**Background**

We supply builders of assembly and transfer machines, who bolt a robot into their own cells and add tooling, hoses and guarding. They need a small floor-mounted six-axis articulated robot arm that reaches over a conveyor and folds back close to its own base. A separate controller, already chosen, stands in its own cabinet.

**Goals**

- Arm length 700 mm, from the shoulder axis to the wrist centre.
- Payload 4 kg in any attitude, and 5 kg with the tool plate facing down. Full speed is needed with 1 kg.
- Travel, base to tool: ±150°; 80° back and 145° forward of upright; 150° of fold from the straight arm; ±170°; ±105°; ±300°.
- Speed of at least 240°/s on the first three axes, 380°/s on the next two and 600°/s on the last.
- Repeatability of ±0.05 mm at the tool plate.
- Four input and four output signals and four 4 mm air lines brought up the arm, with no loose lines in the cell.
- Builders can fix their own M4 brackets anywhere along the upper arm.

**Constraints**

- 600 arms a year.
- Mass of 35 kg at most, so that two people can place it.
- Mounting: four M10 bolts on a 150 mm square. Tool plate: ISO 9409-1-31.5-4-M5.
- The controller takes 190 to 240 V single-phase, 1.5 kVA, and drives 200 V servo motors.
- The arm holds its position when power fails or the stop button is pressed.
- If control fails at full speed with 1 kg, the first three axes are stopped mechanically. Parts of the stops may be sacrificed.
- Each axis can be set to zero again in the cell without measuring equipment.
- Dry indoor use with light dust.

The designer's answer:

**What the stretched arm asks**

The shoulder sets the scale. I budget the moving links, with their drives, at 5 kg for the upper arm, 5.5 for the elbow, 3.3 for the forearm and 2.2 for the wrist. Stretched level with 4 kg at the tool plate, J2 carries 9.81 × (5 × 0.20 + 5.5 × 0.40 + 3.3 × 0.58 + 2.2 × 0.70 + 4 × 0.78) = 96 N m. With 5 kg facing down the load hangs below the wrist centre, and the figure is 100 N m. The elbow needs about 27 N m, and J5 about 5 N m for a 4 kg tool centred 50 mm beyond the plate.

Repeatability sets the kind of gear. The tool plate can stand 881 mm from J1, so ±0.05 mm there is 12 arc seconds. A planetary gearhead with 3 arc minutes of play would let the tool move 0.77 mm. I take strain wave reducers on all six axes, each with its own crossed roller output bearing and lip seals.

**Folding past the upper arm**

I split the arm into 400 mm from shoulder to elbow and 300 mm from elbow to wrist centre, with the forearm's axis 30 mm off J3. If both links lay in one plane, 150° of fold would bring the forearm's rear lower edge 129 × cos 60° − 9 × sin 60° = 57 mm ahead of the upper arm's centre line. That is inside its 60 mm half-width, and the elbow would sit deeper still. A fork of two beams would clear it, but it needs a second bearing in line at each end and closes the side where I want the cables.

So one beam stands beside everything else. Its inner face is 101 mm from the centre plane and the elbow ends at 83, which leaves 18 mm for the links to pass. J3 then folds 165°. In return, the elbow, forearm, wrist and load hang about 130 mm beside the beam's middle and twist it with 15 × 9.81 × 0.13 = 19 N m.

That twist wants a closed section, and the builders want M4 brackets along its length. An extrusion gives both: 6063-T6, 120 × 57 mm, with three cells and two T-grooves 30 mm apart on its outer face. A casting would need the grooves milled. The inner face is milled flat in one set-up for both reducers, and its 9 mm floor holds their screws.

**Six drives, and the lines through them**

| Joint | Motor | Gearing | Rated / peak, N m | Speed |
|---|---|---|---|---|
| J1 | 400 W | belt 1.2 : 1, size 25, 100 : 1 | 87 / 204 | 295°/s |
| J2 | 400 W | size 25, 120 : 1 | 110 / 217 | 270°/s |
| J3 | 200 W | size 20, 120 : 1 | 52 / 113 | 295°/s |
| J4 | 150 W | belt 1 : 1, size 17, 80 : 1 | 18 / 56 | 422°/s |
| J5 | 100 W | belt 1 : 1, size 14, 80 : 1 | 10 / 30 | 422°/s |
| J6 | 50 W | size 14, 50 : 1 | 5.6 / 19 | 696°/s |

J2's motor gives 400 W / 314 rad/s = 1.27 N m, which is about 110 N m at the joint after losses. At top speed the motors turn 5,400 to 6,000 rpm, up to twice their rated speed, so full speed is for moves and not for steady running. Every motor has a brake; J2's holds 1.5 × 120 = 180 N m against the 100.

The cables decide which joints get belts. J1, J4 and J5 have hollow reducers with the motor set beside the axis, so the harness runs through the middle and only twists. J2 and J3 could be hollow too, but two more offset motors would widen the shoulder and elbow. Their motors sit on the axis, and one closed conduit carries the harness past both joints on the side away from the beam. Its end fittings swivel, so it follows the beam.

The strands are loose, fine and greased, and are clamped on each side of J1, J4 and J5 and at both ends of the conduit. The twisting lengths hold no plug. The four air lines and the tool signals end at a panel on the elbow.

**Castings, beam and skins**

The pedestal, shoulder, elbow, forearm and wrist are hollow boxes with machined seats on several sides. At 600 a year I cast them in A356 and mill the seats. Milling them from solid would turn most of each block into chips, and pressure die casting needs heavy tools for so few. Casting asks for 1° of draft, cored rooms that open outward, and bosses behind blind threads. Most walls are 4 to 6 mm.

Apart from the wrist's, which is milled from aluminium, the shaped covers are ABS mouldings with 2.5 mm walls and screw heads in wells. Flat plates are laser cut. The neck, tool flange, motor adapters and three of the pulleys are turned.

**Running into the stops**

With 1 kg at full speed the stretched arm carries about 73 J about J1. I let a cheap piece yield. An M10 stopper bolt under the shoulder meets a steel block at the column's rear, 3° beyond the software limit. The drive's peak torque puts 204 / 0.096 = 2.1 kN on the block.

At J2 an M10 bolt in the beam meets a steel arc keyed into the shoulder. The arc's ends are slanted, so the force acts on a lever of 50 to 52 mm, although the bolt stands 64 mm from the axis. Peak torque alone puts up to 217 / 0.0497 = 4.4 kN on it. At the backward limit the stretched arm with 4 kg adds its weight, which gives (217 + 96) / 0.052 = 6.0 kN. I estimate that the bolt bends at 6 to 11 kN, so that case may cost a bolt. A 9 mm aluminium floor is a poor anchor for a bending bolt, so it screws into a steel block pinned inside the beam. J3 has M8 stopper bolts on both links. The beam's two do sit in that floor, and peak torque and weight put (113 + 27) / 0.056 = 2.5 kN on them. Whether its threads survive an overrun must be worked out before release. J5 has a screw head running in a groove. J4 and J6 turn more than a full circle and have software limits only.

**Building it and opening it again**

The J1 drive drops into the pedestal from above. Its motor slides in from the rear onto a fork, so the belt can be tensioned with the robot bolted down. The shoulder, beam, elbow, neck, forearm and wrist follow in that order. The harness is drawn in last and tied with the joints at mid-travel.

In-line plugs part the harness in the column, elbow and forearm. With a pair open, a J4 or J5 belt slips over the free leads. A 4 mm pin through paired holes, or a hole and a notch, sets each axis to zero.

**Against the brief**

- Arm length: met, 400 + 300 = 700 mm.
- Payload: missed as yet. The motor torque isn't shown to be enough: 100 N m against 110 at J2 is close and rests on budgeted masses and assumed losses, so the links must be weighed and J2's torque measured. The shoulder casting lacks the usual margin. The life of J2's reducer and the shoulder casting are to be tested. For the casting I estimate 72 MPa at peak torque with 4 kg against a yield of 90, and ±51 MPa with 1 kg against a fatigue limit of 55. This is the thinnest strength margin that I know of in the arm. A crack here would drop the arm, so before release the shoulder's walls must be thickened where the stress peaks, until the usual factor of 1.5 is reached in both cases, at no more than 60 and ±36 MPa. A stress calculation of the whole casting has to show where that is and how much metal it takes, because the J2 motor, the harness and J1's zero pin need the room inside.
- Travel: met at the joints, with ±170°, −90° to +165°, 165° of fold, ±190°, ±120° and ±360°, but missed on a level floor. At 145° forward the elbow's axis would lie at 320 − 400 × cos 35° = −8 mm, below the mounting face. The arm needs a raised stand, which isn't in the model; its height has to be worked out, and the builders have yet to be asked whether their cells can take it.
- Speed: met by the gearing, as tabled. Motor heating on a real cycle is to be tested.
- Repeatability: to be tested.
- Signals and air: met as far as the elbow, missed beyond it. From the panel to the tool the builder's own lines run outside, clipped to M4 threads on the elbow and forearm. Before release the arm must get a flexible sleeve that holds them together over that length, tested over the travel that the brief asks of J4 to J6. Its length and the places of its clips have to be worked out, so that it neither pulls tight nor catches when J4 turns ±170°, J5 ±105° and J6 ±300°. The model still lacks both this sleeve and the shoulder's thicker walls. Below the panel the conduit keeps the lines together but stands clear of the arm's side, so builders must leave room for it.
- M4 brackets: met by the T-grooves.
- Volume: the processes suit 600 a year.
- Mass: met, 31 kg, with 9 for the pedestal and 6 for the shoulder added to the links above. Motors and reducers make up 12.3 kg.
- Mounting and tool plate: met, with four 12 mm holes for M10 on a 150 mm square, and four M5 threads on a 31.5 mm circle.
- Supply: the motors' ratings add up to 1.3 kW. Whether a hard cycle stays within 1.5 kVA is to be tested.
- Holding without power: met, by a brake on every motor.
- Mechanical stops: fitted on J1, J2 and J3; an overrun on each is to be tested. Afterwards the struck block or bolt is replaced and its thread inspected.
- Setting to zero: met on all six axes.
- Dust: to be tested. The joints are sealed and the openings covered, but most covers have no gasket.

One more point stays open: J2's reducer has its full life at 87 N m and 2,000 rpm, and bears a mean of 140. A cell that works stretched out with 4 kg all day will wear it sooner: at 96 N m and that speed it lasts (87 / 96)³ = 74% as long. The builders have yet to say what life they need; if it is more, J2 must get a larger reducer.

design.py (build123d, millimetres) builds the pieces and their assembly, and ends with product, the parts list, where each made piece names the folder of its shop programs. Its other words: bodies: what moves as one, the first standing still; joins: how the copies of a body hold; joints: a tree, each at 0 in the pose drawn; couples: gears, screws, belts and cables; cables: drawn only; order: each copy with the way it comes from, and how far; show: about six seconds of the product at work; stands: false if it is held, hung or bolted down; mounted: what a wall, door or bench holds; yearly: how many are made in a year; spec: the ratings, loads, sizes and flows of such a product; drives: what moves each axis; tools: tool points with their payload. Part 1 of 5:

FILE: design.py
"""TVL700 six-axis robot arm: 700 mm arm length, 4 kg payload (5 kg facing down), 31 kg.

Each link has its own frame. With the beam upright and the forearm level, +x is the beam's side, +y the rear and +z up.
The base frame lies on the mounting face, those of shoulder and upper arm on J2, the elbow's on J3, the others at the wrist centre.
"""
import functools
import math
from dataclasses import dataclass, replace

from build123d import *


@dataclass(frozen=True)
class Holes:
    """Equal holes. They start at the points and run against up."""
    at: list
    up: tuple
    d: float
    depth: float
    kind: str = "plain"  # or "tap" or "ream"
    through: bool = False
    sink: tuple = ()  # counterbore or spot face above the points: diameter, height

    @property
    def pitch(self):
        return PITCH[self.d]

    @property
    def drill(self):
        return {"plain": self.d, "ream": self.d - 0.15}.get(self.kind) or round(self.d - self.pitch, 2)

    @property
    def reach(self):
        """Depth to which the last tool cuts its full size."""
        return self.depth + self.through * (2 * self.pitch + 0.1 if self.kind == "tap" else STOCK)

    @property
    def drilled(self):
        """Depth of the drill's full diameter."""
        return self.reach + (2 * self.pitch if self.kind == "tap" else 1 if self.kind == "ream" else 0)

    @property
    def point(self):
        """Height of the drill's 118 degree point; large drills are flat."""
        return drafted(self.drill / 2, 31) if self.drill <= 25 else 0

    def places(self, above=0):
        return [plane(Vector(p) + Vector(self.up) * above, self.up).location for p in self.at]


@dataclass(frozen=True)
class Seat:
    """Bores on one axis, as (diameter, depth) or (diameter, depth, H7). behind: diameter of the spot face at the far end."""
    at: tuple
    up: tuple
    steps: list
    behind: float = 0
    sealed: bool = False  # an O-ring is pushed in from the far end


@dataclass(frozen=True)
class Motor:
    """200 V AC servo motor with a holding brake and an absolute encoder. Its flange face is z = 0, the shaft points to +z."""
    watts: int
    length: float
    grams: int
    shaft: float
    key: float
    rotor_length: float
    frame: float = 60
    flange: float = 6
    pilot: tuple = (50, 3)
    shaft_length: float = 30
    circle: float = 70
    holes: int = 4
    rotor_d: float = 30
    brake_length: float = 29
    encoder_length: float = 18
    plug: tuple = (9, 16, 14)
    holding: float = 1.5

    @property
    def screws(self):
        return circle(self.circle, self.holes, self.holes / 8)


@dataclass(frozen=True)
class Reducer:
    """Hat-type strain wave unit with a crossed roller bearing. The hat's face is z = 0, the circular spline (hub) points to -z."""
    size: int
    ratio: int
    grams: int
    ring_d: float
    ring_width: float
    ring_circle: float
    hub_d: float
    hub_circle: float
    length: float
    cup_d: float
    roller: float
    boss: tuple  # spigot on the hat's face: diameter, height
    screw: int = 3
    count: int = 8
    ring_start: float = 0.5  # first hole, in pitches
    hub_start: float = 0.5
    hat: float = 3
    hollow: tuple = ()  # hollow input shaft: bore, outside, length beyond the hat's face
    motor: Motor = None  # or a keyed bore for this motor
    collar: tuple = ()  # flange on the hub: diameter, thickness

    @property
    def input_d(self):
        return self.hollow[1] if self.hollow else self.motor.shaft + 11

    @property
    def cover(self):
        """Thickness of the input bearing's cover, inside the hub."""
        return 4 if self.hollow else 1.5


@dataclass(frozen=True)
class Belt:
    """Round-tooth timing belt with its two pulleys."""
    pitch: int
    length: int
    width: int
    small: int
    large: int
    cord: float  # from the pulley's rim to the pitch line
    back: float
    groove: tuple  # radius of its root, depth, radius of the teeth's tips
    face: float  # length of the pulleys' teeth

    def rim(self, teeth):
        return teeth * self.pitch / math.pi / 2 - self.cord

    @property
    def centres(self):
        straight = self.length - (self.small + self.large) * self.pitch / 2
        return (straight + math.sqrt(straight ** 2 - 8 * (self.rim(self.large) - self.rim(self.small)) ** 2)) / 4


X, Y, Z, XN, YN, ZN = (1, 0, 0), (0, 1, 0), (0, 0, 1), (-1, 0, 0), (0, -1, 0), (0, 0, -1)


def plane(at, up):
    """A plane that faces up, with its x along the link's x where it can be."""
    return Plane(at, x_dir=Y if abs(Vector(up).X) > 0.999 else Vector(X) - Vector(up) * Vector(up).X, z_dir=up)


def polar(r, degrees):
    return r * math.cos(math.radians(degrees)), r * math.sin(math.radians(degrees))


def circle(d, count, start=0.5):
    return [polar(d / 2, (k + start) * 360 / count) for k in range(count)]


def both(points):
    """The points and their mirror images in the first coordinate."""
    return [*points, *((-a, b) for a, b in reversed(points) if a)]


def four(a, b):
    return [(a, -b), (a, b), (-a, b), (-a, -b)]


def on_x(x, points):
    return [(x, y, z) for y, z in points]


def on_y(y, points):
    return [(x, y, z) for x, z in points]


def on_z(z, points):
    return [(x, y, z) for x, y in points]


def on(frame, points, z=0):
    return [tuple(frame.from_local_coords((a, b, z))) for a, b in points]


def swung(r, degrees):
    """(y, z) at that angle forward of upright."""
    return polar(r, 90 + degrees)


# Axes
J2_AHEAD, J2_HEIGHT, UPPER_ARM, ELBOW_OFFSET, FOREARM, FLANGE_AHEAD = 100, 320, 400, 30, 300, 80
POSE = {"J1": -36.5, "J2": -10, "J3": -10.5, "J4": 0, "J5": 0, "J6": 0}  # from the upright pose, forward is positive
TRAVEL = {"J1": (-170, 170), "J2": (-90, 165), "J3": (-90, 75), "J4": (-190, 190), "J5": (-120, 120), "J6": (-360, 360)}  # the controller counts J3 from the stretched arm, 0 to 165
OVERRUN = 3  # from a software limit to the hard stop of J1, J2, J3 and J5; J4 and J6 turn more than a full circle and have software limits only

# Shop sizes
PITCH = {3: 0.5, 4: 0.7, 5: 0.8, 6: 1, 8: 1.25, 10: 1.5}
CLEAR = {3: 3.4, 4: 4.5, 5: 5.5, 6: 6.6}
SINK = {3: 6.5, 4: 8, 5: 9.5}
H7 = "H7"
PLAY, LEAD_IN, STOCK, DRAFT, ROOT, BACK_FACE = 0.03, 0.5, 2, 1, 3, 6
EDGE_BREAK = 0.3  # on the rims of the castings' machined faces; it is cut but not drawn
SHELL, BOSS_WALL, WELL_FLOOR, WELL_DRAFT = 2.5, 1.8, 3, 0.6
FAR = 600
DOWEL, DOWEL_SET = (4, 10), (6, 4.5)  # a clocking pin, and the depths of its two holes

# Each axis is set to zero with a 4 mm pin through a pair of reamed holes, after a change of belt, motor or backup cell
ZERO_D, ZERO_DEPTH = 4, 6

# Motors, reducers and belts
SMALL = dict(frame=40, flange=4, pilot=(30, 2.5), shaft_length=25, circle=46, holes=2, rotor_d=20, brake_length=34, encoder_length=16, plug=(6, 12, 8),
             holding=0.38)  # its plugs, six poles at 2.5 mm pitch, are 10 across corners and pass every cable sleeve
MOTOR_400 = Motor(400, 114, 1500, shaft=14, key=5, rotor_length=45)
MOTOR_200 = Motor(200, 97, 1100, shaft=11, key=4, rotor_length=28)
MOTOR_150 = replace(Motor(150, 114, 780, shaft=8, key=3, rotor_length=45, **SMALL), holding=0.48)
MOTOR_100 = Motor(100, 101, 640, shaft=8, key=3, rotor_length=32, **SMALL)
MOTOR_50 = Motor(50, 87, 510, shaft=8, key=3, rotor_length=18, **SMALL)
MOTORS = {"J1": MOTOR_400, "J2": MOTOR_400, "J3": MOTOR_200, "J4": MOTOR_150, "J5": MOTOR_100, "J6": MOTOR_50}
R1 = Reducer(25, 100, 2100, 110, 22, 102, 90, 77, 38, 62, 2.8, (60, 6), screw=4, count=12, hollow=(29, 38, 20))
R2 = Reducer(25, 120, 1400, 110, 22, 102, 85, 77, 37, 62, 4, (50, 3), screw=4, count=12, hub_start=0, motor=MOTOR_400)
R3 = Reducer(20, 120, 850, 90, 19, 84, 70, 62, 33, 50, 4, (50, 3), count=12, ring_start=0, hub_start=0, motor=MOTOR_200)
R4 = Reducer(17, 80, 1000, 80, 20, 74, 64, 54, 38, 43, 2.4, (45, 2), hub_start=0, hollow=(19, 25, 15))
R5 = Reducer(14, 80, 560, 70, 15, 64, 54, 44, 26, 36, 2.4, (36, 2), hat=2, hollow=(14, 20, 16))
R6 = Reducer(14, 50, 380, 70, 9, 64, 50, 44, 17, 36, 2.2, (22, 1.5), hat=2, motor=MOTOR_50, collar=(68, 5.5))
REDUCERS = {"J1": R1, "J2": R2, "J3": R3, "J4": R4, "J5": R5, "J6": R6}
CUP_WALL, HUB_THREAD, SHAFT_FLAT = 0.6, 9, 0.4
HTD_5M, HTD_FLANK = (1.56, 2.16, 0.48), 7  # pulley groove for HTD 5M belts, JB/T 7512.2; the degrees by which each flank opens
HTD_3M = (1, 1.28, 0.26)  # the same for HTD 3M belts; its root of R0.91 is cut to the R1 of the smallest cutter that reaches
J1_BELT = Belt(5, 295, 10, 30, 36, 0.57, 1.7, HTD_5M, 12)
J4_BELT = Belt(3, 240, 6, 40, 40, 0.38, 1.2, HTD_3M, 7)  # 2.4 thick; it slips on through the 4 mm between its pulley and the J3 motor
J5_BELT = replace(J4_BELT, length=390, face=8)
BELTS = {"J1": J1_BELT, "J4": J4_BELT, "J5": J5_BELT}
PULLEY_FLANGE, PULLEY_HUB = (2, 1), 6  # bought motor pulleys: flange height and thickness, hub length
INPUT_PULLEY = {"J1": (41, 12, 50, 4, 6), "J4": (13, 12, 34, 3, 4), "J5": (14, 13, 30, 3, 4)}  # length, bore depth, hub, set screw and its length
SLEEVE_GAP, SLEEVE_FLANGE = 0.5, 2
SLEEVES = {"J1": (46, 97, 1.5), "J4": (31, 55, 1.5), "J5": (26, 44, 1)}  # flange diameter, length under the flange, wall
SLIDE = 1.5  # each way, to tension a belt
BUFFER_HEIGHT, BUFFER, MAIN_BUFFER = 14, (12, 8, 8), (14, 10, 12)  # stopper bolts of J3, and of J1 and J2: head, thread and its length
PIN_OVERSIZE, PIN_SET = 0.025, 0.2  # the pressed pin, and how far it lies under the face

# Pedestal
FOOT, FOOT_CAST, FOOT_HEIGHT, FOOT_CORNER, BOLT_SEAT = 180, 177, 18, 10, 13
FOOT_BOLT = 25
DATUM_WIDTH, DATUM_HEIGHT, RIB_Y, RIB_WIDTH = 68, 10, -54, 6
COLUMN, COLUMN_FACE, COLUMN_TOP, COLUMN_BLEND, PEDESTAL_WALL = 140, 60, 249, 4, 6
PAD_X, PAD_LENGTH, PAD_Z, PAD_HOLE_Z = 84, 100, (166, 195), 180
PAD_LEDGE_Z, PAD_REBATE = PAD_HOLE_Z - 10, 3  # a rebate along each pad's lower edge leaves a datum ledge
BOX_Y, BOX_HALF = 112, [(30, 60), (60, 90), (60, 193), (23, 230)]
BOX_SCREWS = both([(24, 66), (17, 224)])
TOP_FLANGE, J1_PILOT, J1_PILOT_PLAY = 20, 120, 0.1
PEDESTAL_SEAT = Seat((0, 0, COLUMN_TOP), Z, [(J1_PILOT, TOP_FLANGE, H7)])
BOTTOM_SEAT = Seat((0, 0, 0), ZN, [(170, 5)])
BOTTOM_COVER_D, BOTTOM_COVER = 166, 2
FOOT_HOLES = Holes(on_z(BOLT_SEAT, four(75, 75)), Z, 12, BOLT_SEAT, through=True)
BOLT_STEPS, BOLT_STEP = on_z(BOLT_SEAT, four(91, 91)), (68, 7)  # the lowered corners: diameter and height of the cut
BOLT_STEP_RIM = 1  # a cast bevel on the rim of each lowered corner, where no cutter can break the edge
FOOT_DOWELS = Holes(on_z(0, both([(55, -75)])), ZN, 6, FOOT_HEIGHT, "ream", True)
EARTH_HOLE = Holes([(FOOT_CAST / 2, -62, 7)], X, 4, 8, "tap")
BOTTOM_HOLES = Holes(on_z(BOTTOM_SEAT.steps[0][1], circle(147, 4, 0.25)), ZN, 4, 7.5, "tap")
PAD_HOLES = [Holes(on_x(s * PAD_X, both([(40, PAD_HOLE_Z)])), (s, 0, 0), 10, 16, "tap") for s in (1, -1)]
PAD_DOWELS = [Holes([(s * PAD_X, 0, PAD_HOLE_Z)], (s, 0, 0), 6, 10, "ream") for s in (1, -1)]
TOP_SCREWS = circle(134, 8)
TOP_HOLES = Holes(on_z(COLUMN_TOP, TOP_SCREWS), Z, 5, 12, "tap")
BOX_HOLES = Holes(on_y(BOX_Y, BOX_SCREWS), Y, 4, 8.5, "tap")
FRAME_STUD = Holes([(46, 84, 170)], Y, 4, 8.5, "tap", sink=(14, STOCK + 1))  # protective earth, on bare metal inside the rear opening
TOP_DOWEL = Holes([(0, -65, COLUMN_TOP)], Z, DOWEL[0], DOWEL_SET[0], "ream")

# J1 stop: a steel block in a pocket at the column's rear. Its finger bears the drive's peak torque (2.1 kN) without a set and yields at 14 kN.
# So it stops the stretched arm from full speed (73 J) in 5 mm, and is then replaced from outside
J1_STOP_RADIUS, STOP_PAD, STOP_SEAT_Y, STOP_Z, STOP_FIT = 96, (62, 77, 212), 71, (231, 256), 0.1  # the pad: width, reach, lower end
STOP_FOOT, STOP_REACH, STOP_CORNER, STOP_ROOT = (44, 9), 104, 3.5, 4.5  # the foot: width, thickness
STOP_FINGER = round(2 * J1_STOP_RADIUS * math.sin(math.radians(180 - TRAVEL["J1"][1] - OVERRUN)) - MAIN_BUFFER[0], 1)
STOP_SCREWS = both([(16, 240)])
STOP_HOLES = Holes(on_y(STOP_SEAT_Y, STOP_SCREWS), Y, 6, 14, "tap", True)
STOP_BLOCK_HOLES = Holes(on_y(STOP_SEAT_Y + STOP_FOOT[1], STOP_SCREWS), Y, CLEAR[6], STOP_FOOT[1], through=True)

# J1 plate and drive, in the base frame
J1_PLATE_BAND, J1_PLATE_HEIGHT, J1_PLATE_FLOOR, J1_PLATE_GRIP = 7, 16, 12, 6
J1_PLATE_SEAT = Seat((0, 0, COLUMN_TOP + J1_PLATE_HEIGHT), Z, [(R1.ring_d, J1_PLATE_HEIGHT, H7), (R1.boss[0] + 2, J1_PLATE_HEIGHT + J1_PLATE_FLOOR)])
J1_PLATE_HOLES = Holes(on_z(COLUMN_TOP + J1_PLATE_GRIP, TOP_SCREWS), Z, CLEAR[5], J1_PLATE_GRIP, through=True, sink=(SINK[5], J1_PLATE_HEIGHT - J1_PLATE_GRIP))
J1_RING_HOLES = Holes(on_z(COLUMN_TOP, circle(R1.ring_circle, R1.count)), Z, 4, J1_PLATE_FLOOR, "tap", True)
J1_PLATE_DOWEL = replace(TOP_DOWEL, up=ZN, depth=DOWEL_SET[1])
J1_ZERO_HOLE = Holes([(0, 60, COLUMN_TOP + J1_PLATE_HEIGHT)], Z, ZERO_D, ZERO_DEPTH, "ream")
SPACERS = {5: (8, 8, 12), 3: (5.5, 6, 8)}  # hexagon spacers by thread: flats, stud, tapped depth
POSTS, POST_LENGTH, J1_MOTOR_PLATE, POST_EDGE = four(38, 24), 45, 5, 7
POST_HOLES = Holes(on_z(COLUMN_TOP - J1_PLATE_FLOOR, POSTS), ZN, 5, J1_PLATE_FLOOR, "tap", True)
# A fork is fixed under the posts. The motor's plate slides onto its prongs from the rear opening, and the belt is lifted on between them.
# A spring balance in the plate's eye tensions the belt, and both clamp screws lie just inside the opening
J1_MOTOR_Z = COLUMN_TOP - J1_PLATE_FLOOR - POST_LENGTH
FORK_HALF, FORK_Y, FORK_GAP, J1_SLIDER_HALF, J1_SLIDER_Y, J1_EYE = 47, (-46, 105), MOTOR_400.frame + 2, 45, (34, 105), (99, 5)  # the eye: y, diameter
J1_TENSION_SCREWS = both([(39, 95)])
J1_TENSION_HOLES = Holes(on_z(0, J1_TENSION_SCREWS), ZN, 5, J1_MOTOR_PLATE, "tap", True)
CLAMP_POSTS, CLAMP_POST_LENGTH, CLAMP_PLATE = both([(20, -38)]), 100, 2  # the harness is held low in the column
TONGUE, TONGUE_EAR, TONGUE_BEND, TONGUE_TIES = (14, 26), 3, 2, (-7, -18)  # bent down from the plate: width, drop; its ears keep the ties on; their heights
CLAMP_POST_HOLES = Holes(on_z(0, CLAMP_POSTS), ZN, 5, J1_MOTOR_PLATE, "tap", True)

# Connector housing, in the base frame
GASKET, GASKET_SQUEEZE, HOUSING_FLANGE, HOUSING_WALL, HOUSING_BLEND, HOUSING_DRAFT = 1, 0.15, 5, 4, 5, 2
HOUSING_Y, HOUSING_REAR, HOUSING_KNEE, HOUSING_SLANT = BOX_Y + GASKET - GASKET_SQUEEZE, 157.6, 140, 27
HOUSING_HALF = [(41, 72), (59, 90), (59, 192), (37, 214)]
INLET_FACE = plane((0, HOUSING_REAR, HOUSING_KNEE), (0, *polar(1, -HOUSING_SLANT)))
INLET_HOLES = Holes(on(INLET_FACE, both([(26, 39)])), tuple(INLET_FACE.z_dir), 32.5, HOUSING_WALL, through=True)
INLET_FLATS, INLET_DOME, INLET_LENGTH, INLET_MOUTH = 44, 47, 46, (18, 4)
INLET_D, INLET_THREAD, INLET_NUT = 32, 10, (38, 5)  # M32 x 1.5, its length, the lock nut's flats and height
BASE_AIR = Holes(on_y(HOUSING_REAR, [(x, z) for z in (165, 148) for x in (-20, -37)]), Y, 10.2, HOUSING_WALL, through=True)
GROMMET_HOLE = Holes([(28, HOUSING_REAR, 158)], Y, 18, HOUSING_WALL, through=True)
HOUSING_HOLES = Holes(on_y(HOUSING_Y + HOUSING_FLANGE, BOX_SCREWS), Y, CLEAR[4], HOUSING_FLANGE, through=True, sink=(SINK[4], 1))
BOARD_SIZE, BOARD_THICKNESS, BOARD_CORNER, BOARD_SCREWS = (80, 36), 1.6, 7, both([(35, -6)])
BOARD_PLANE = plane((0, 133, 188), YN)  # its cell stands 16 high, 9 clear of the J1 motor plate at full take-up
BOARD_HOLES = Holes(on(BOARD_PLANE, BOARD_SCREWS), YN, 3, 7.5, "tap", sink=(11, STOCK + 1))
BOARD_HOLE, BOARD_PLUG, CELL_Y, CELL_PEG = 3.2, (-22, -10), 6.5, (23.25, 6, 2.6)
EARTH_STUD, EARTH_TAG = Holes([(5, 138, 158)], YN, 4, 8.5, "tap", sink=(11, STOCK + 1)), (8, 0.8, 15)  # the ring terminal: diameter, thickness, length

# Shoulder
BARREL, BARREL_FACE, SHOULDER_X, SHOULDER_BLEND, SHOULDER_WALL = 61.5, 25.5, (-70, 83), 8, 5
TAIL_SIDE, TAIL_END, TAIL_STEP, TAIL_FLAT = (70, 130), (30, 170), 36, 55
SHOULDER_UNDER, J1_FLOOR, J1_BOSS, MOUTH_END = -47, 8, 104, 82
J1_BOSS_FOOT = 132  # the boss spreads over the recess for the reducer's outer ring
LID_PLANE = plane((0, TAIL_SIDE[1], 0), (0, *polar(1, 61)))
LID, LID_HALF = 1.5, [(66, -100), (66, -3), (28, 41)]
LID_OPENING, MOUTH_CORNERS = 92, (3.5, 30)  # the arm's load passes round the openings, so the lid's is round, and so is the tail of the end cover's
LID_SCREWS = both([(60, -93), (60, -46), (60, -6), (25, 34)])
LID_HOLES = Holes(on(LID_PLANE, LID_SCREWS), tuple(LID_PLANE.z_dir), 3, 5.5, "tap")
BEAM_X = 101
J2_WALL, J3_WALL, ADAPTER_FLANGE, ADAPTER_BORE, O_RING = 8, 7, 10, 36, 2
O_RING_GROOVE, O_RING_LEAD_IN = (2.2, 2.65), (2.4, 14)  # from the adapter's flange, width; length, degrees
J2_HUB_X, J3_HUB_X = BEAM_X - R2.length, BEAM_X - R3.length
J2_SEAT = Seat((SHOULDER_X[1], 0, 0), X, [(R2.ring_d + 2, 12), (R2.hub_d, SHOULDER_X[1] - J2_HUB_X, H7), (64, SHOULDER_X[1] - J2_HUB_X + J2_WALL, H7)], 94,
               True)
J2_WALL_HOLES = Holes(on_x(J2_HUB_X, circle(R2.hub_circle, R2.count, R2.hub_start)), X, CLEAR[4], J2_WALL, through=True)
J1_DEPTH = COLUMN_TOP + R1.length - J2_HEIGHT - SHOULDER_UNDER
J1_SEAT = Seat((0, J2_AHEAD, SHOULDER_UNDER), ZN,
               [(R1.ring_d + 2, 3), (R1.hub_d, J1_DEPTH, H7), (SLEEVES["J1"][0], J1_DEPTH + SLEEVE_FLANGE), (R1.hollow[0] + 5, J1_DEPTH + J1_FLOOR + STOCK)])
SHOULDER_FLOOR = SHOULDER_UNDER + J1_SEAT.steps[-1][1]
J1_HUB_HOLES = Holes(on_z(SHOULDER_UNDER + J1_DEPTH + J1_FLOOR, [(x, y + J2_AHEAD) for x, y in circle(R1.hub_circle, R1.count)]), Z, CLEAR[4], J1_FLOOR,
                     through=True, sink=(SINK[4], STOCK))
J1_STOP_HOLE = Holes([(0, J2_AHEAD - J1_STOP_RADIUS, 1.5 - BARREL)], ZN, *MAIN_BUFFER[1:], "tap", True, sink=(MAIN_BUFFER[0] + 2, 2))
J1_STOP_BOSS = (32, 60)  # the diameter of its top, and the degrees of its flank, which spreads a blow over the floor
TAIL_ZERO_HOLE = Holes([(0, J2_AHEAD + J1_ZERO_HOLE.at[0][1], SHOULDER_UNDER)], ZN, ZERO_D, 32, "ream", True)  # J1's pin goes in under the lid
J2_ZERO = (56, 24)
SHOULDER_ZERO_HOLE = Holes(on_x(SHOULDER_X[1], [J2_ZERO]), X, ZERO_D, ZERO_DEPTH, "ream")
SHOULDER_PAD, SHOULDER_PAD_X = (46, 18, 2), sum(SHOULDER_X) / 2
SHOULDER_SERVICE = Holes(on_y(-BARREL - SHOULDER_PAD[2], [(SHOULDER_PAD_X + x, 0) for x in (-15, 15)]), YN, 4, 5, "tap")
SHOULDER_COVER_SCREWS = [(-51, 21), (-21, -51), (21, 51), (88, 11), (88, -37)]
SHOULDER_COVER_HOLES = Holes(on_x(SHOULDER_X[0], SHOULDER_COVER_SCREWS), XN, 4, 8.5, "tap")
SHOULDER_COVER_DEPTH, SHOULDER_COVER_BAND, SHOULDER_COVER_END = 14, 4, 98
STEP_BLEND, STEP_ROOT = 4, 1.5  # outside the cover's step under the tail: its edge and its hollow corner; the inside follows at one wall

# J2 stop: a steel arc with a dovetail key in the shoulder's rim. The key reaches on, with a foot, into the solid wall behind the reducer.
# The arc's ends face the key, so that a blow passes through it. The stopper bolt is the weak link: it bears the drive's peak torque (4.4 kN),
# and bends at 6 to 11 kN to take up an overrun at full speed (43 J). The casting then bears 60 MPa on 180 mm2 of flank; it yields at 90.
ARC_RADII, ARC_THICKNESS, J2_STOP_RADIUS, J2_STOP_ANGLE = (56, 66), 10, 64, 139  # the bolt's angle is forward of the beam
ARC_LEAN, ARC_KEY_WIDTH, ARC_KEY_TOP, ARC_KEY_PLAY = 15, 30, 60, 0.5  # the key's width at its top; its play where it doesn't bear
KEY_NOTCH_DEPTH, KEY_NOTCH_FLOOR, KEY_CORNER, KEY_FOOT_START = 24, 47, 3.5, J2_SEAT.steps[0][1] - 1  # the floor is a height above J2
ARC_SCREWS = [swung(60, a) for a in (-22.5, 22.5)]
ARC_HOLES = Holes(on_x(SHOULDER_X[1], ARC_SCREWS), X, 4, 21.5, "tap")
ARC_STRIKES = [J2_STOP_ANGLE + end + s * OVERRUN for end, s in zip(TRAVEL["J2"], (-1, 1))]  # from upright to the stopper bolt's axis when it strikes
ARC_END_LEANS = (10, 14)  # at the front and at the rear

# Beam: its section as (height above the inner face, y, corner radius)
BEAM_Z, BEAM_DEPTH, BEAM_FLOOR = (-60, 440), 57, 9
BEAM_STOCK = 1  # extruded on the inner face, which is milled flat for both reducers in one set-up
BEAM_HALF = [(0, 60, 3), (21, 60, 15), (BEAM_DEPTH, 26, 12)]
SIDE_CELL = [(BEAM_FLOOR, 32, 2), (BEAM_FLOOR, 52, 2), (23, 52, 8), (41, 35, 4), (41, 21, 3)]
MIDDLE_CELL = [(BEAM_FLOOR, 28, 2), (49, 14.5, 5)]
GROOVE_PITCH, GROOVE_MOUTH, GROOVE_WIDTH, GROOVE_LIP, GROOVE_DEPTH = 30, 4.2, 7.3, 2.1, 5.7  # T-grooves for ISO 4032 M4 nuts
BEAM_SEATS = [Seat((BEAM_X, 0, z), XN, [(r.boss[0], r.boss[1] + 0.5, H7)]) for z, r in ((0, R2), (UPPER_ARM, R3))]
J2_RING_HOLES = Holes(on_x(BEAM_X, circle(R2.ring_circle, R2.count)), XN, 4, BEAM_FLOOR, "tap", True)
J3_RING_HOLES = Holes(on_x(BEAM_X, [(y, z + UPPER_ARM) for y, z in circle(R3.ring_circle, R3.count, R3.ring_start) if z + UPPER_ARM < BEAM_Z[1]]), XN, 3,
                      BEAM_FLOOR, "tap", True)
J3_STOP_RADIUS, J3_STRIKERS = 56, (80, -30)
J3_STOP_GAP = OVERRUN + round(math.degrees(BUFFER[0] / J3_STOP_RADIUS), 1)
J3_STOPS = [swung(J3_STOP_RADIUS, a) for a in (J3_STRIKERS[0] + TRAVEL["J3"][1] + J3_STOP_GAP, J3_STRIKERS[1] + TRAVEL["J3"][0] - J3_STOP_GAP)]
# J2's stopper bolt is screwed into a steel block that fills the beam's front cell and is pinned to its floor. The bolt's head stands free in a notch
J2_BOLT, J2_BLOCK_Z, J2_BLOCK_PLAY = swung(J2_STOP_RADIUS, J2_STOP_ANGLE), (BEAM_Z[0] + 0.5, -14.5), 0.3
J2_BLOCK_PIN, J2_PIN_Z, NOTCH_RUN, BOLT_ROOM = (10, 20), -24, 0.5, (1, 4)  # the room beside the head: toward J2, and on the side to which it bends
J2_STOP_HOLE = Holes(on_x(BEAM_X + BEAM_FLOOR, [J2_BOLT]), XN, MAIN_BUFFER[1], MAIN_BUFFER[2] + 2.5, "tap")
BEAM_PIN_HOLE = Holes([(BEAM_X, J2_BOLT[0], J2_PIN_Z)], XN, J2_BLOCK_PIN[0], BEAM_FLOOR, "ream", True)
BLOCK_PIN_HOLE = Holes([(BEAM_X + BEAM_FLOOR, J2_BOLT[0], J2_PIN_Z)], XN, J2_BLOCK_PIN[0], J2_BLOCK_PIN[1] - BEAM_FLOOR + 1, "ream")
J3_STOP_HOLES = Holes(on_x(BEAM_X, [(y, z + UPPER_ARM) for y, z in J3_STOPS]), XN, BUFFER[1], BEAM_FLOOR, "tap", True)
J3_ZERO = (-55, -15)
BEAM_ZERO_HOLES = Holes(on_x(BEAM_X, [J2_ZERO, (J3_ZERO[0], UPPER_ARM + J3_ZERO[1])]), XN, ZERO_D, 29, "ream", True)
CAP_SCREWS = [(BEAM_X + 47, s * 26) for s in (1, -1)]
BEAM_END_HOLES = [Holes(on_z(z, CAP_SCREWS), up, 3, 8.5, "tap") for z, up in zip(BEAM_Z, (ZN, Z))]
CAP_BAND, CAP_RIDGE, CAP_PEAK, CAP_BLEND, CAP_DRAFT = 8, 15, 30, 4, 2
CAP_PEAK_BASE, CAP_PEAK_TOP = ((1, 56), 42), ((10, 30), 11)  # from and to above the inner face, half width

# Elbow
ELBOW_FRONT, ELBOW_REAR, ELBOW_TOP, ELBOW_BOTTOM, ELBOW_X = -68, 113, 117, -54, (-66, 83)
ELBOW_BLEND, ELBOW_WALL, SEAM_GAP = 7, 4.5, 0.8
SEAM_X, SEAM_FRONT, SEAM_REAR = -8, -38, 50
SEAM_LEAN = 3  # of the seam's step, on which the halves of the cover's mould shut
SEAM_CORNER = 10  # the radius of the step's front corner, round which the housing carries the forearm
KEEL_PAD = (30, 12, 50)  # inside the keel at that corner: the diameter of its top, its height, the degrees of its flank
ELBOW_ROOF, ELBOW_KEEL = ((-10, ELBOW_TOP), (ELBOW_X[0], 48)), ((ELBOW_X[0], -43), (SEAM_X, ELBOW_BOTTOM))  # (x, z)
ELBOW_CHIN = ((ELBOW_FRONT, -20), (-42, ELBOW_BOTTOM))  # (y, z)
ELBOW_BACK = [(66, ELBOW_BOTTOM + 2), (87, -34), (ELBOW_REAR, 47), (ELBOW_REAR, 105), (48, ELBOW_TOP - 1.5)]  # (y, z)
ELBOW_FACET = ((46, ELBOW_FRONT, ELBOW_TOP), (85, ELBOW_FRONT, 25), (85, 54, ELBOW_TOP))
ELBOW_REAR_X = 76
J3_BOSS, J4_BOSS, J4_HAT_Y, J4_WALL, J4_TILT = 102, 92, -50, 6, 35
J3_SEAT = Seat((ELBOW_X[1], 0, 0), X, [(R3.ring_d + 3, 5), (R3.hub_d, ELBOW_X[1] - J3_HUB_X, H7), (52, ELBOW_X[1] - J3_HUB_X + J3_WALL, H7)], 86,
               True)
J3_WALL_HOLES = Holes(on_x(J3_HUB_X, circle(R3.hub_circle, R3.count, R3.hub_start)), X, CLEAR[3], J3_WALL, through=True)
J4_SEAT = Seat((0, ELBOW_FRONT, ELBOW_OFFSET), YN, [(R4.ring_d, J4_HAT_Y - ELBOW_FRONT, H7), (R4.boss[0] + 2, J4_HAT_Y - ELBOW_FRONT + J4_WALL)])
J4_RING_HOLES = Holes(on_y(J4_HAT_Y, [(x, z + ELBOW_OFFSET) for x, z in circle(R4.ring_circle, R4.count)]), YN, 3, J4_WALL, "tap", True)
ELBOW_STOP_HOLES = Holes(on_x(ELBOW_X[1], [swung(J3_STOP_RADIUS, a) for a in J3_STRIKERS]), X, BUFFER[1], 10, "tap")
ELBOW_ZERO_HOLE = Holes(on_x(ELBOW_X[1], [J3_ZERO]), X, ZERO_D, ZERO_DEPTH, "ream")
ELBOW_SIDE_HOLE = Holes(on_x(ELBOW_X[1], [swung(52, 62)]), X, 4, 5, "tap")
J4_ZERO_X = -45
J4_ZERO_HOLE = Holes([(J4_ZERO_X, ELBOW_FRONT, ELBOW_OFFSET)], YN, ZERO_D, ZERO_DEPTH, "ream")
J3_POST_HOLE = Holes(on_z(0, [polar(37, 165)]), ZN, 5, ADAPTER_FLANGE, "tap", True)  # in the motor adapter, for the harness clip's post
ELBOW_COVER_SCREWS = [(4, 102), (68, 98), (74.5, 36), (66, -38), (4, -40)]  # the third well runs out in the cover's side
ELBOW_COVER_HOLES = Holes(on_y(SEAM_REAR, ELBOW_COVER_SCREWS), Y, 4, 8.5, "tap")
ROOF_WAY = Vector(ELBOW_ROOF[1][0] - ELBOW_ROOF[0][0], 0, ELBOW_ROOF[1][1] - ELBOW_ROOF[0][1]).normalized()
ELBOW_SERVICE = [Holes([(x, -28, ELBOW_BOTTOM + 1.5) for x in (27, 47)], ZN, 4, 5, "tap", sink=(14, 2)),
                 Holes([tuple(Vector(ELBOW_ROOF[0][0], -52, ELBOW_TOP - 1) + ROOF_WAY * s) for s in (14, 34)], (ROOF_WAY.Z, 0, -ROOF_WAY.X), 4, 5, "tap",
                       sink=(14, 2))]
MOTOR_PLATE, MOTOR_PLATE_SIDE, MOTOR_EAR, MOTOR_EAR_RADIUS = 4, 42, 27.5, 5
J4_PLATE_Y, J4_WAY = -30, polar(1, 90 - J4_TILT)
J4_MOTOR = Plane((J4_WAY[0] * J4_BELT.centres, J4_PLATE_Y + MOTOR_PLATE, ELBOW_OFFSET + J4_WAY[1] * J4_BELT.centres), x_dir=(J4_WAY[1], 0, -J4_WAY[0]),
                 z_dir=YN)
MOTOR_EARS = [(0, MOTOR_EAR), (0, -MOTOR_EAR)]
J4_EARS, J4_WING = both([(30, -19)]), (6.5, 8)  # beside the belt, 8 clear of the pulley through the slots' travel; the plate beyond and beside an ear
J4_PLATE_HOLES = Holes(on(J4_MOTOR, J4_EARS, MOTOR_PLATE), Y, 4, 8.5, "tap", sink=(12, STOCK + 1))
ELBOW_STUD = Holes([(-44, -42, 52)], Y, 4, 8.5, "tap", sink=(14, STOCK + 1))  # on bare metal, for the panel's bonding lead

# I/O panel on the elbow's far side: its x runs to the rear, its y down
PANEL_PLANE = Plane((ELBOW_X[0], SEAM_FRONT, 0), x_dir=(*polar(1, 90 - DRAFT), 0), z_dir=(*polar(1, 180 - DRAFT), 0))
PANEL, PANEL_SPAN, PANEL_HALF, PANEL_CORNER, NOTCH = 2, (1, 112), 37, 8, (102, 27)
NOTCH_DRAFT = 3  # a slide forms the notch
PANEL_SCREWS = [(x, s * y) for x, y in ((9, 32.5), (104, 24)) for s in (1, -1)]
PANEL_HOLES = Holes(on(PANEL_PLANE, PANEL_SCREWS), tuple(PANEL_PLANE.z_dir), 4, SHELL, through=True)
INSERT_KNURL, INSERT_FLANGE = 4.1, (6.5, 1.5)
PANEL_CONDUIT, PANEL_SOCKET, PANEL_STUD = (73, 0), (34, -17), (10, -22)
PANEL_AIR = [(9, -7), (24, 1.5), (9, 10), (24, 18.5)]  # staggered, 17 apart, so that a socket spanner goes over each nut
AIR_THREAD, AIR_FLATS, AIR_TUBE, AIR_NUT, SOCKET_THREAD, SOCKET_FLATS = 10, 11, 4, 3, 12, 15
SOCKET_KEY, SOCKET_AXIS, SOCKET_REACH = 5.3, 10.5, 18  # the socket is angled upward: with a straight M12 plug it stands 18 high, under the conduit elbow's 28

# Conduit and its end fittings
CONDUIT_D, FITTING_THREAD, FITTING_BORE, FITTING_D, FITTING_SOCKET, FITTING_FLATS = 42, 40, 33, 46, 52, 46  # the conduit is drawn without its corrugations
FITTING_RISE, FITTING_BEND, FITTING_REACH, FITTING_NUT, FITTING_STUB = 54, 28, 56, 5, 8
SWIVEL_COLLAR, SWIVEL_NECK, SWIVEL_BEAD, SWIVEL_PLAY = 6, (38, 20), (40, 14, 17), 0.1  # neck: diameter, top; bead: diameter, from, to
SHOULDER_CONDUIT, CONDUIT_LEAVES = (43, -17), (38, 148)  # the angles are forward of upright, at the shoulder and at the elbow

# The harness is fixed to the link on each side of a joint, and twists only between these places, where it has no plug or branch
#   J1: 210 mm from the clamp in the column to the bush in the shoulder's floor. J2 and J3: 550 mm between the bushes in the swivels' fixed parts.
#   J4: 170 mm from the clip in the elbow to the clip in the forearm. J5: 165 mm from the insert in the forearm's floor to the one in the J5 sleeve.
# The main harness is gripped by slit rubber necks that cable ties draw shut
# Its strands are wiped dry there. Packed tight, they are 16.7 across at J1 and 15.6 in the conduit.
J1_BUNDLE, CONDUIT_BUNDLE, BUSH_NECK, BUSH_OVERSIZE, BUSH_MOUTH = 16, 15, (20, 7), 1, 8  # the bores; the neck: diameter, length; the radius of a mouth
TIE, TIE_HEAD, TIE_SQUEEZE, GROMMET_Z = (4.8, 1.3), (6, 4.5, 6.5), 0.3, (-22.5, -2.5)  # the band: width, thickness
TONGUE_Y = TIE_SQUEEZE - BUSH_NECK[0] / 2
TONGUE_START = TONGUE_Y - CLAMP_PLATE - TONGUE_BEND
# Bushes: the bore that they are pressed into, their own bore, length, and the diameter and thickness of a flange that takes the pull
BUSHES = {"Shoulder harness clamp": (J1_SEAT.steps[-1][0], J1_BUNDLE, J1_FLOOR, ()),
          "Conduit harness clamp": (FITTING_BORE, CONDUIT_BUNDLE, FITTING_STUB + SWIVEL_COLLAR, (38, 2))}
# Slit rubber inserts for the two leads of J6: the bore that they sit in, their own bore, length
GRIPS, RUBBER_OVERSIZE = {"Forearm harness clamp": (14, 7, 8), "J5 harness clamp": (11, 7, 6)}, 0.4
CLIP_BORE, CLIP_D, CLIP_WIDTH, CLIP_TAB, CLIP_REACH = 8.5, 13, 10, 1.6, 11.5  # rubber-lined P-clips; the reach is from screw to cables

# In-line plugs part the harness in the column, in the elbow and in the forearm
# With a pair of plugs open, the J4 or J5 belt slips over the free leads; the encoders' own capacitors keep their counts meanwhile.
# J6's plugs are 10 across corners, and pass the hole in the forearm's floor and the slot in the belt guard.
LOOP_X, LOOP_Y, LOOP_Z = 42, 22, 35  # the service loops in the pedestal
WRIST_PLUG, WRIST_PLUG_STEP, J6_PLUG, J6_PLUG_STEP = (0, 54, 47), 5.5, (22, 96, -9.5), 4  # the middle of each pair, and half its spacing
HARNESS_PLUGS = {  # link, poles, size, the harness's section, and where and which way it lies
    "Power harness plug": ("base", "30 poles, 250 V 10 A", (22, 22, 30), (13, 13), (LOOP_X, LOOP_Y, 72), Z),
    "Signal harness plug": ("base", "42 poles, screened shell, 50 V 3 A", (22, 22, 30), (13, 13), (-LOOP_X, LOOP_Y, 72), Z),
    "Wrist power plug": ("elbow", "12 poles, 250 V 3 A", (16, 9, 24), (7.2, 3.6), Vector(WRIST_PLUG) + Vector(Z) * WRIST_PLUG_STEP, Y),
    "Wrist signal plug": ("elbow", "12 poles, screened shell, 50 V 1 A", (16, 9, 24), (7.2, 3.6), Vector(WRIST_PLUG) - Vector(Z) * WRIST_PLUG_STEP, Y),
    "J6 power plug": ("forearm", "6 poles, 250 V 3 A", (8, 6, 20), (3.6, 3.6), Vector(J6_PLUG) + Vector(Z) * J6_PLUG_STEP, X),
    "J6 signal plug": ("forearm", "6 poles, screened shell, 50 V 1 A", (8, 6, 20), (3.6, 3.6), Vector(J6_PLUG) - Vector(Z) * J6_PLUG_STEP, X)}

# Neck, in the forearm frame
FOREARM_REAR, NECK_LENGTH, NECK_D, NECK_FLARE, NECK_RIM, NECK_CURVE = 171, 60, 70, (92, 22), 4, 28
NECK_SPIGOT, NECK_BORE, NECK_WEB, NECK_RELIEF = (40, 6), 34, 8, (R4.ring_d + 2, 4.5)
J4_HUB_Y = FOREARM + J4_HAT_Y - R4.length
NECK_SCREWS = four(23, 12)
NECK_HUB_HOLES = Holes(on_y(J4_HUB_Y - NECK_WEB, circle(R4.hub_circle, R4.count, R4.hub_start)), YN, CLEAR[3], NECK_WEB, through=True,
                       sink=(SINK[3], J4_HUB_Y - NECK_WEB - FOREARM_REAR))
NECK_HOLES = Holes(on_y(FOREARM_REAR, NECK_SCREWS), YN, 5, 13.5, "tap")
NECK_DOWEL = Holes(on_y(FOREARM_REAR, [polar(27, 67.5)]), YN, DOWEL[0], DOWEL_SET[0], "ream")
NECK_NOTCH = Holes([(J4_ZERO_X, FOREARM_REAR + NECK_LENGTH, 0)], Y, ZERO_D, 9)  # in the rim, for J4's pin

# Forearm
CHEEK_X, CHEEK_RADIUS, FOREARM_SEAM, FOREARM_WALL, FOREARM_FLOOR, REAR_WALL = (-56, -39), 52.5, 32, 4, 10, 8
FOREARM_TOP, FOREARM_BOTTOM, FOREARM_CORNER, WRIST_ROOM = (108, 61), (119, -39), 5, 85
BLOCK_FRONT = [(101, FOREARM_TOP[1]), (78, 34), (78, -20), FOREARM_BOTTOM]
CHEEK_POCKET = (59, 6, 34, 70, 12)  # y, z, length, height, depth
FOREARM_PAD_Y, FOREARM_PAD = 135.5, (34, 10, 7)
FOREARM_SERVICE = [Holes([(CHEEK_X[0] + FOREARM_PAD[1] / 2, FOREARM_PAD_Y + y, z + s * FOREARM_PAD[2]) for y in (-10, 10)], (0, 0, s), 4, 5, "tap")
                   for s, z in ((1, FOREARM_TOP[1]), (-1, FOREARM_BOTTOM[1]))]
J5_HAT_X, J5_TILT = -61, 10
J5_RING_X = J5_HAT_X + R5.ring_width
# J5 stop: a cap screw is tightened on a faced pad of the cheek, and its head runs in a groove of the wrist
J5_STOP_RADIUS, J5_STOP_PAD, J5_GROOVE = 32.5, (12, 1), (8, 3.5)  # the pad: diameter, height; the groove: width, depth
J5_PAD_X = CHEEK_X[1] + J5_STOP_PAD[1]
J5_SEAT = Seat((CHEEK_X[0], 0, 0), XN, [(R5.ring_d, J5_RING_X - CHEEK_X[0], H7), (R5.hub_d + 2, J5_PAD_X - CHEEK_X[0])])
J5_RING_HOLES = Holes(on_x(J5_RING_X, circle(R5.ring_circle, R5.count)), XN, 3, CHEEK_X[1] - J5_RING_X, "tap", True)
J5_STOP_HOLE = Holes([(J5_PAD_X, J5_STOP_RADIUS, 0)], X, 4, J5_PAD_X - J5_RING_X, "tap", True, sink=(J5_STOP_PAD[0] + 2, STOCK + 1))
J5_MOTOR = Plane((CHEEK_X[0], *polar(J5_BELT.centres, J5_TILT)), x_dir=(0, *polar(1, 90 + J5_TILT)), z_dir=XN)
MOTOR_WINDOW = ((-22, 28), 46, 4.5)  # across, along, corner
J5_PLATE_HOLES = Holes(on(J5_MOTOR, MOTOR_EARS), XN, 4, 6.5, "tap")
CABLE_HOLE = Holes([(CHEEK_X[0], 106, -13)], XN, GRIPS["Forearm harness clamp"][0], FOREARM_FLOOR, through=True)
FOREARM_POST_HOLE = Holes([(CHEEK_X[0] + FOREARM_FLOOR - 1.5, 134, -21)], X, 5, FOREARM_FLOOR - 1.5, "tap", True, sink=(11, 2))
FOREARM_DOWEL = replace(NECK_DOWEL, up=Y, depth=DOWEL_SET[1])
J5_ZERO_Z = 47
CHEEK_ZERO_HOLE = Holes([(CHEEK_X[0], 0, J5_ZERO_Z)], XN, ZERO_D, CHEEK_X[1] - CHEEK_X[0], "ream", True)
CHEEK_HOLES = Holes(on_x(CHEEK_X[1], [swung(42, a) for a in (40, 180)]), X, 3, 5, "tap")
FOREARM_TOP_HOLE = Holes([(26, 113, 59.5)], tuple(Vector(Z).rotate(Axis.Y, DRAFT)), 3, 4.5, "tap", True)  # a screw plugs it
# A guard keeps the J6 cables off the J5 belt. Its x runs from J5 to the motor, its y down
GUARD_BASE = Plane((CHEEK_X[0], 0, 0), x_dir=(0, *polar(1, J5_TILT)), z_dir=XN)
GUARD, GUARD_HEIGHT, GUARD_EYE, GUARD_SLOT, GUARD_POSTS = 1.5, 25, 16, (10, 10, 9), [(33, -26), (88, 0), (33, 26)]  # the slot: centres, width, from the cable hole
GUARD_OUTLINE = [(-25, -22, 18), (33, -31, 6), (94, -22, 6), (110, 39, 8), (33, 34, 20), (-25, 22, 18)]
GUARD_HOLES = Holes(on(GUARD_BASE, GUARD_POSTS), XN, 3, 7.5, "tap")
FOREARM_SEAT = Seat((0, FOREARM_REAR, 0), Y, [(NECK_SPIGOT[0], REAR_WALL, H7)], 62)
FOREARM_HOLES = Holes(on_y(FOREARM_REAR, NECK_SCREWS), Y, CLEAR[5], REAR_WALL, through=True)
ACCESS_HOLES = Holes(on_y(WRIST_ROOM - 3, NECK_SCREWS), YN, 10, 10, through=True)  # for the neck screws and their key
PLUG_HEAD, PLUG_LENGTH = (14, 2), 5  # their blanking plugs
BELT_COVER_SCREWS = [(164, 55), (92, 53), (30, 48), (-46, -5), (42, -41), (100, -34), (164, -32)]
BELT_COVER_HOLES = Holes(on_x(CHEEK_X[0], BELT_COVER_SCREWS), XN, 3, 8, "tap")
BELT_COVER_RINGS = [(0, 0, 0), (12, 0.4, 0.4), (21, 7, 3), (30, 18, 8), (37, 35, 16)]  # height, inset at the sides, inset at the rear
FOREARM_COVER_SCREWS = [(87, 31), (165, 54), (124, -32)]
FOREARM_COVER_HOLES = Holes(on_x(FOREARM_SEAM, FOREARM_COVER_SCREWS), X, 3, 8, "tap")
FOREARM_COVER_X, FOREARM_COVER_BLEND = 80, 4
FOREARM_FACETS = [((38, 82, -20), (38, 82, 40), (80, 103, 0)), ((36, 100, -38), (36, 170, -38), (80, 130, -14)),
                  ((80, 110, 57), (80, 167, 2), (49, 170, 60)), ((80, 166, -14), (36, 160, -38), (46, 171, -22))]

# Wrist
WRIST_X, WRIST_FRONT, WRIST_CORNER, WRIST_WALL, WRIST_FLOOR, WRIST_NOSE = (-37, 33), -44, 12, 4, 5, 12
WRIST_HALF = [(WRIST_FRONT, 44), (52, 44), (78, 22)]

WRIST_LUG = (20, 9, 16)  # length, height, width
LUG_HOLE = Holes([(WRIST_X[1], 0, J5_ZERO_Z)], X, ZERO_D, WRIST_LUG[2], "ream", True)  # J5's pin goes through it into the cheek
J5_HUB_X, J5_GRIP, J5_BOSS = J5_HAT_X + R5.length, 6, 76
WRIST_SEAT = Seat((WRIST_X[0], 0, 0), XN,
                  [(R5.hub_d, J5_HUB_X - WRIST_X[0], H7), (SLEEVES["J5"][0], J5_HUB_X - WRIST_X[0] + SLEEVE_FLANGE),
                   (20, J5_HUB_X - WRIST_X[0] + J5_GRIP + STOCK)])
J5_HUB_HOLES = Holes(on_x(J5_HUB_X + J5_GRIP, circle(R5.hub_circle, R5.count)), X, CLEAR[3], J5_GRIP, through=True, sink=(SINK[3], STOCK))
J6_SPIGOT, J6_PLATE, J6_PLATE_SIZE, J6_PLATE_CORNER, J6_RECESS, J6_GRIP = (56, 9), 5, (66, 85), 8, 2, 6
J6_SEAT = Seat((0, WRIST_FRONT, 0), YN, [(J6_SPIGOT[0], WRIST_NOSE + STOCK, H7)])
J6_PLATE_SCREWS = four(27, 32) + four(19, 38)
J6_FRONT_HOLES = Holes(on_y(WRIST_FRONT, J6_PLATE_SCREWS), YN, 3, 8, "tap")
J6_PLATE_HOLES = Holes(on_y(WRIST_FRONT - J6_PLATE, J6_PLATE_SCREWS), YN, CLEAR[3], J6_PLATE, through=True)
J6_ZERO, J6_ZERO_HEAD = [polar(37.5, 135)], 8  # J6's pin goes through the plate into the wrist, and its head lies in a notch of the tool flange
NOSE_ZERO_HOLE = Holes(on_y(WRIST_FRONT, J6_ZERO), YN, ZERO_D, ZERO_DEPTH, "ream")
J6_PLATE_ZERO_HOLE = Holes(on_y(WRIST_FRONT, J6_ZERO), Y, ZERO_D, J6_PLATE, "ream", True)
J6_HUB_Y, J6_MOTOR_Y = WRIST_FRONT - J6_PLATE + J6_RECESS, WRIST_FRONT + J6_SPIGOT[1]
J6_HUB_SEAT = Seat((0, WRIST_FRONT - J6_PLATE, 0), YN, [(R6.hub_d, J6_RECESS, H7)])
J6_MOTOR_SEAT = Seat((0, J6_MOTOR_Y, 0), Y, [(MOTOR_50.pilot[0], J6_MOTOR_Y - J6_HUB_Y, H7)])
J6_HUB_HOLES = Holes(on_y(J6_HUB_Y + J6_GRIP, circle(R6.hub_circle, R6.count)), Y, CLEAR[3], J6_GRIP, through=True, sink=(6, J6_MOTOR_Y - J6_HUB_Y - J6_GRIP))
J6_MOTOR = Plane((0, J6_MOTOR_Y, 0), x_dir=Z, z_dir=YN)
J6_MOTOR_HOLES = Holes(on(J6_MOTOR, MOTOR_50.screws), Y, 4, 7.5, "tap")
WRIST_COVER_SCREWS = [(y, s * z) for y, z in ((-36, 38.5), (25, 38.5), (71, 19)) for s in (1, -1)]
WRIST_HOLES = Holes(on_x(WRIST_X[1], WRIST_COVER_SCREWS), X, 3, 8, "tap")
WRIST_COVER, WRIST_COVER_CHAMFER, WRIST_COVER_SKIN, WRIST_COVER_RIM = 13, 9, 5, 11
WRIST_COVER_HOLES = Holes(on_x(WRIST_X[1] + WELL_FLOOR, WRIST_COVER_SCREWS), X, CLEAR[3], WELL_FLOOR, through=True, sink=(SINK[3], WRIST_COVER - WELL_FLOOR))
WRIST_LID_Y, WRIST_LID_SIZE, WRIST_WINDOW = 15.5, (53, 64), (40, 44)
WRIST_LID_SCREWS = four(20, 27.5)
WRIST_LID_HOLES = Holes(on_x(WRIST_X[1] + WRIST_COVER, [(y + WRIST_LID_Y, z) for y, z in WRIST_LID_SCREWS]), X, 3, WRIST_COVER_SKIN, "tap", True)

# Tool flange, ISO 9409-1-31.5-4-M5. Its face is z = 0, and +z points away from the robot.
FLANGE_LENGTH, FLANGE_DISC, FLANGE_SPIGOT, FLANGE_BORE, FLANGE_CIRCLE = FLANGE_AHEAD + J6_HUB_Y - R6.length, 5, 40, (20, 6), 31.5
TOOL_HOLES = Holes(on_z(0, circle(FLANGE_CIRCLE, 4)), Z, 5, 10, "tap")
TOOL_PIN_HOLE = Holes([(0, FLANGE_CIRCLE / 2, 0)], Z, 5, 5, "ream")
FLANGE_HOLES = Holes(on_z(FLANGE_DISC - FLANGE_LENGTH, circle(R6.ring_circle, R6.count)), Z, CLEAR[3], FLANGE_DISC, through=True)
FLANGE_JACK_HOLES = Holes(on_z(FLANGE_DISC - FLANGE_LENGTH, circle(R6.ring_circle, 4, 0)), Z, 3, FLANGE_DISC, "tap", True)
FLANGE_NOTCH = Holes(on_z(FLANGE_DISC - FLANGE_LENGTH, J6_ZERO), Z, J6_ZERO_HEAD, FLANGE_DISC + 0.3)


# Features that the pieces share

def outline(points, radius=0, frame=Plane.XY, inset=0):
    """A polygon with round corners. A third number on a point is its own radius."""
    if sum(a[0] * b[1] - a[1] * b[0] for a, b in zip(points, [*points[1:], points[0]])) < 0:
        points = points[::-1]
    with BuildSketch(frame) as sketch:
        Polygon(*[p[:2] for p in points], align=None)
        for a, b, *own in points:
            if r := own[0] if own else radius:
                fillet(sketch.vertices().sort_by_distance((a, b, 0))[0], r)
        if inset:
            offset(amount=-inset)
    return sketch.sketch


def turned(profile, frame=Plane.XY):
    """A solid of revolution through (r, z), about the frame's z."""
    with BuildPart() as body:
        revolve(outline(profile, 0, Plane.XZ), Axis.Z)
    return body.part.moved(frame.location)


def walls(points, frame, *drafts):
    """Outward planes along the counter-clockwise chain of points; each leans in by the draft as it rises along the frame's z."""
    planes = []
    for a, b in zip(points, points[1:]):
        out = (frame.x_dir * (b[1] - a[1]) - frame.y_dir * (b[0] - a[0])).normalized()
        planes += [Plane(frame.from_local_coords((*a[:2], 0)), z_dir=out + frame.z_dir * math.tan(math.radians(d))) for d in drafts or [0]]
    return planes


def closed(points):
    return [*points, points[0]]


def facet(corners, inside):
    """The plane through three corners that faces away from a point inside."""
    a, b, c = map(Vector, corners)
    normal = (b - a).cross(c - a)
    return Plane(a, z_dir=normal * math.copysign(1, normal.dot(a - Vector(inside))))


def faceted(planes, blend, inset=0):
    """The body behind all planes, with blended edges. With inset, the room inside a wall of that thickness."""
    radius = max(blend - inset, 1.5) if blend else 0
    with BuildPart() as body:
        Box(FAR, FAR, FAR)
        for face in planes:
            split(bisect_by=face.offset(-inset - radius), keep=Keep.BOTTOM)
        if radius:
            offset(amount=radius, kind=Kind.ARC)
    return body.part


def across_y(y):
    """The frame whose points are (x, z), at that y. Its z points forward."""
    return Plane.XZ.offset(-y)


def drafted(height, degrees=DRAFT):
    return height * math.tan(math.radians(degrees))


def post(at, up, d, length, degrees=DRAFT):
    """A round boss with its top at that point. It widens toward its root, against up."""
    return turned([(0, 0), (d / 2, 0), (d / 2 + drafted(length, degrees), -length), (0, -length)], plane(at, up))


def bosses(holes, d, length, above=STOCK):
    return [post(Vector(p) + Vector(holes.up) * above, holes.up, d, length + above) for p in holes.at]


def bulges(holes, d):
    """Bosses with round ends that back blind holes in a thin wall."""
    r, deep = d / 2, holes.drilled + 0.3 * holes.d + 2
    return [turned([(0, 3), (r, 3), (r, -deep, r / 2), (0, -deep)], plane(p, holes.up)) for p in holes.at]


def drill(*patterns):
    """Cuts the holes into the part that is being built."""
    tools = []
    for h in patterns:
        top, r, core = h.sink[1] + 1 if h.sink else 1, h.d / 2, h.drill / 2
        profile = [(0, top), *([(h.sink[0] / 2, top), (h.sink[0] / 2, 0), (r, 0)] if h.sink else [(r, top)])]
        profile += {"plain": [], "ream": [(r, -h.drilled)], "tap": [(r, -h.reach), (core, -h.reach)]}[h.kind] + [(core, -h.drilled), (0, -h.drilled - h.point)]
        tool = turned(profile)
        tools += [tool.moved(place) for place in h.places()]
    add(tools, mode=Mode.SUBTRACT)


def bore(*seats):
    """Cuts the seats into the part that is being built; each fit has a lead-in."""
    for seat in seats:
        profile, top = [(0, STOCK)], 0
        for d, depth, *fit in seat.steps:
            r = d / 2 + LEAD_IN * bool(fit)
            profile += [(r, STOCK)] * (not top) + [(r, -top)] * bool(top or fit) + [(d / 2, -top - LEAD_IN)] * bool(fit) + [(d / 2, -depth)]
            top = depth
        if seat.sealed:
            profile[-1:] = [(d / 2, O_RING_LEAD_IN[0] - top), (d / 2 + drafted(*O_RING_LEAD_IN), -top)]
        if seat.behind:
            profile += [(seat.behind / 2, -top), (seat.behind / 2, -top - BACK_FACE)]
        add(turned([*profile, (0, profile[-1][1])], plane(seat.at, seat.up)), mode=Mode.SUBTRACT)


def notch(h):
    """Cuts a round-ended notch into the rim of the turned part that is being built, from outside toward its axis."""
    at, up = Vector(h.at[0]), Vector(h.up)
    with BuildSketch(Plane(at, x_dir=at - up * at.dot(up), z_dir=up)) as slot:
        with Locations((h.d / 2, 0)):
            SlotCenterToCenter(h.d, h.d)
    extrude(slot.sketch, -h.depth, mode=Mode.SUBTRACT)


def face_off(at, up):
    """Machines a flat face on the part that is being built."""
    split(bisect_by=plane(at, up), keep=Keep.BOTTOM)


def wells(holes, depth):
    """For a moulded cover that the holes' screws hold: the wells for the heads, the bosses round them, and the pins for the shanks."""
    r, lean, found = SINK[holes.d] / 2, drafted(depth, WELL_DRAFT), ([], [], [])
    for p in holes.at:
        frame = plane(p, holes.up)
        found[0].append(turned([(0, WELL_FLOOR), (r, WELL_FLOOR), (r + lean, depth), (0, depth)], frame))
        found[1].append(turned([(0, 0), (r + BOSS_WALL, 0), (r + BOSS_WALL + lean, depth), (0, depth)], frame))
        found[2].append(turned([(0, -1), (CLEAR[holes.d] / 2, -1), (CLEAR[holes.d] / 2, WELL_FLOOR), (0, WELL_FLOOR)], frame))
    return found


def moulded(outside, inside):
    with BuildPart() as cover:
        add(outside)
        add(inside, mode=Mode.SUBTRACT)
    return cover.part


# Base

def octagon(across, ridge=0):
    """The column's section. ridge lifts the front and rear faces at the parting line for draft"""
    a, b = across / 2, COLUMN_FACE / 2 * across / COLUMN
    corners = both([(b, -a), (a, -b), (a, b), (b, a)])
    return [(0, -a - ridge, 0), *corners[:4], (0, a + ridge, 0), *corners[4:]] if ridge else corners


def box_section(inset=0):
    """The rear box's rim, seen along y."""
    return outline(both(BOX_HALF), COLUMN_BLEND + PEDESTAL_WALL, inset=inset)
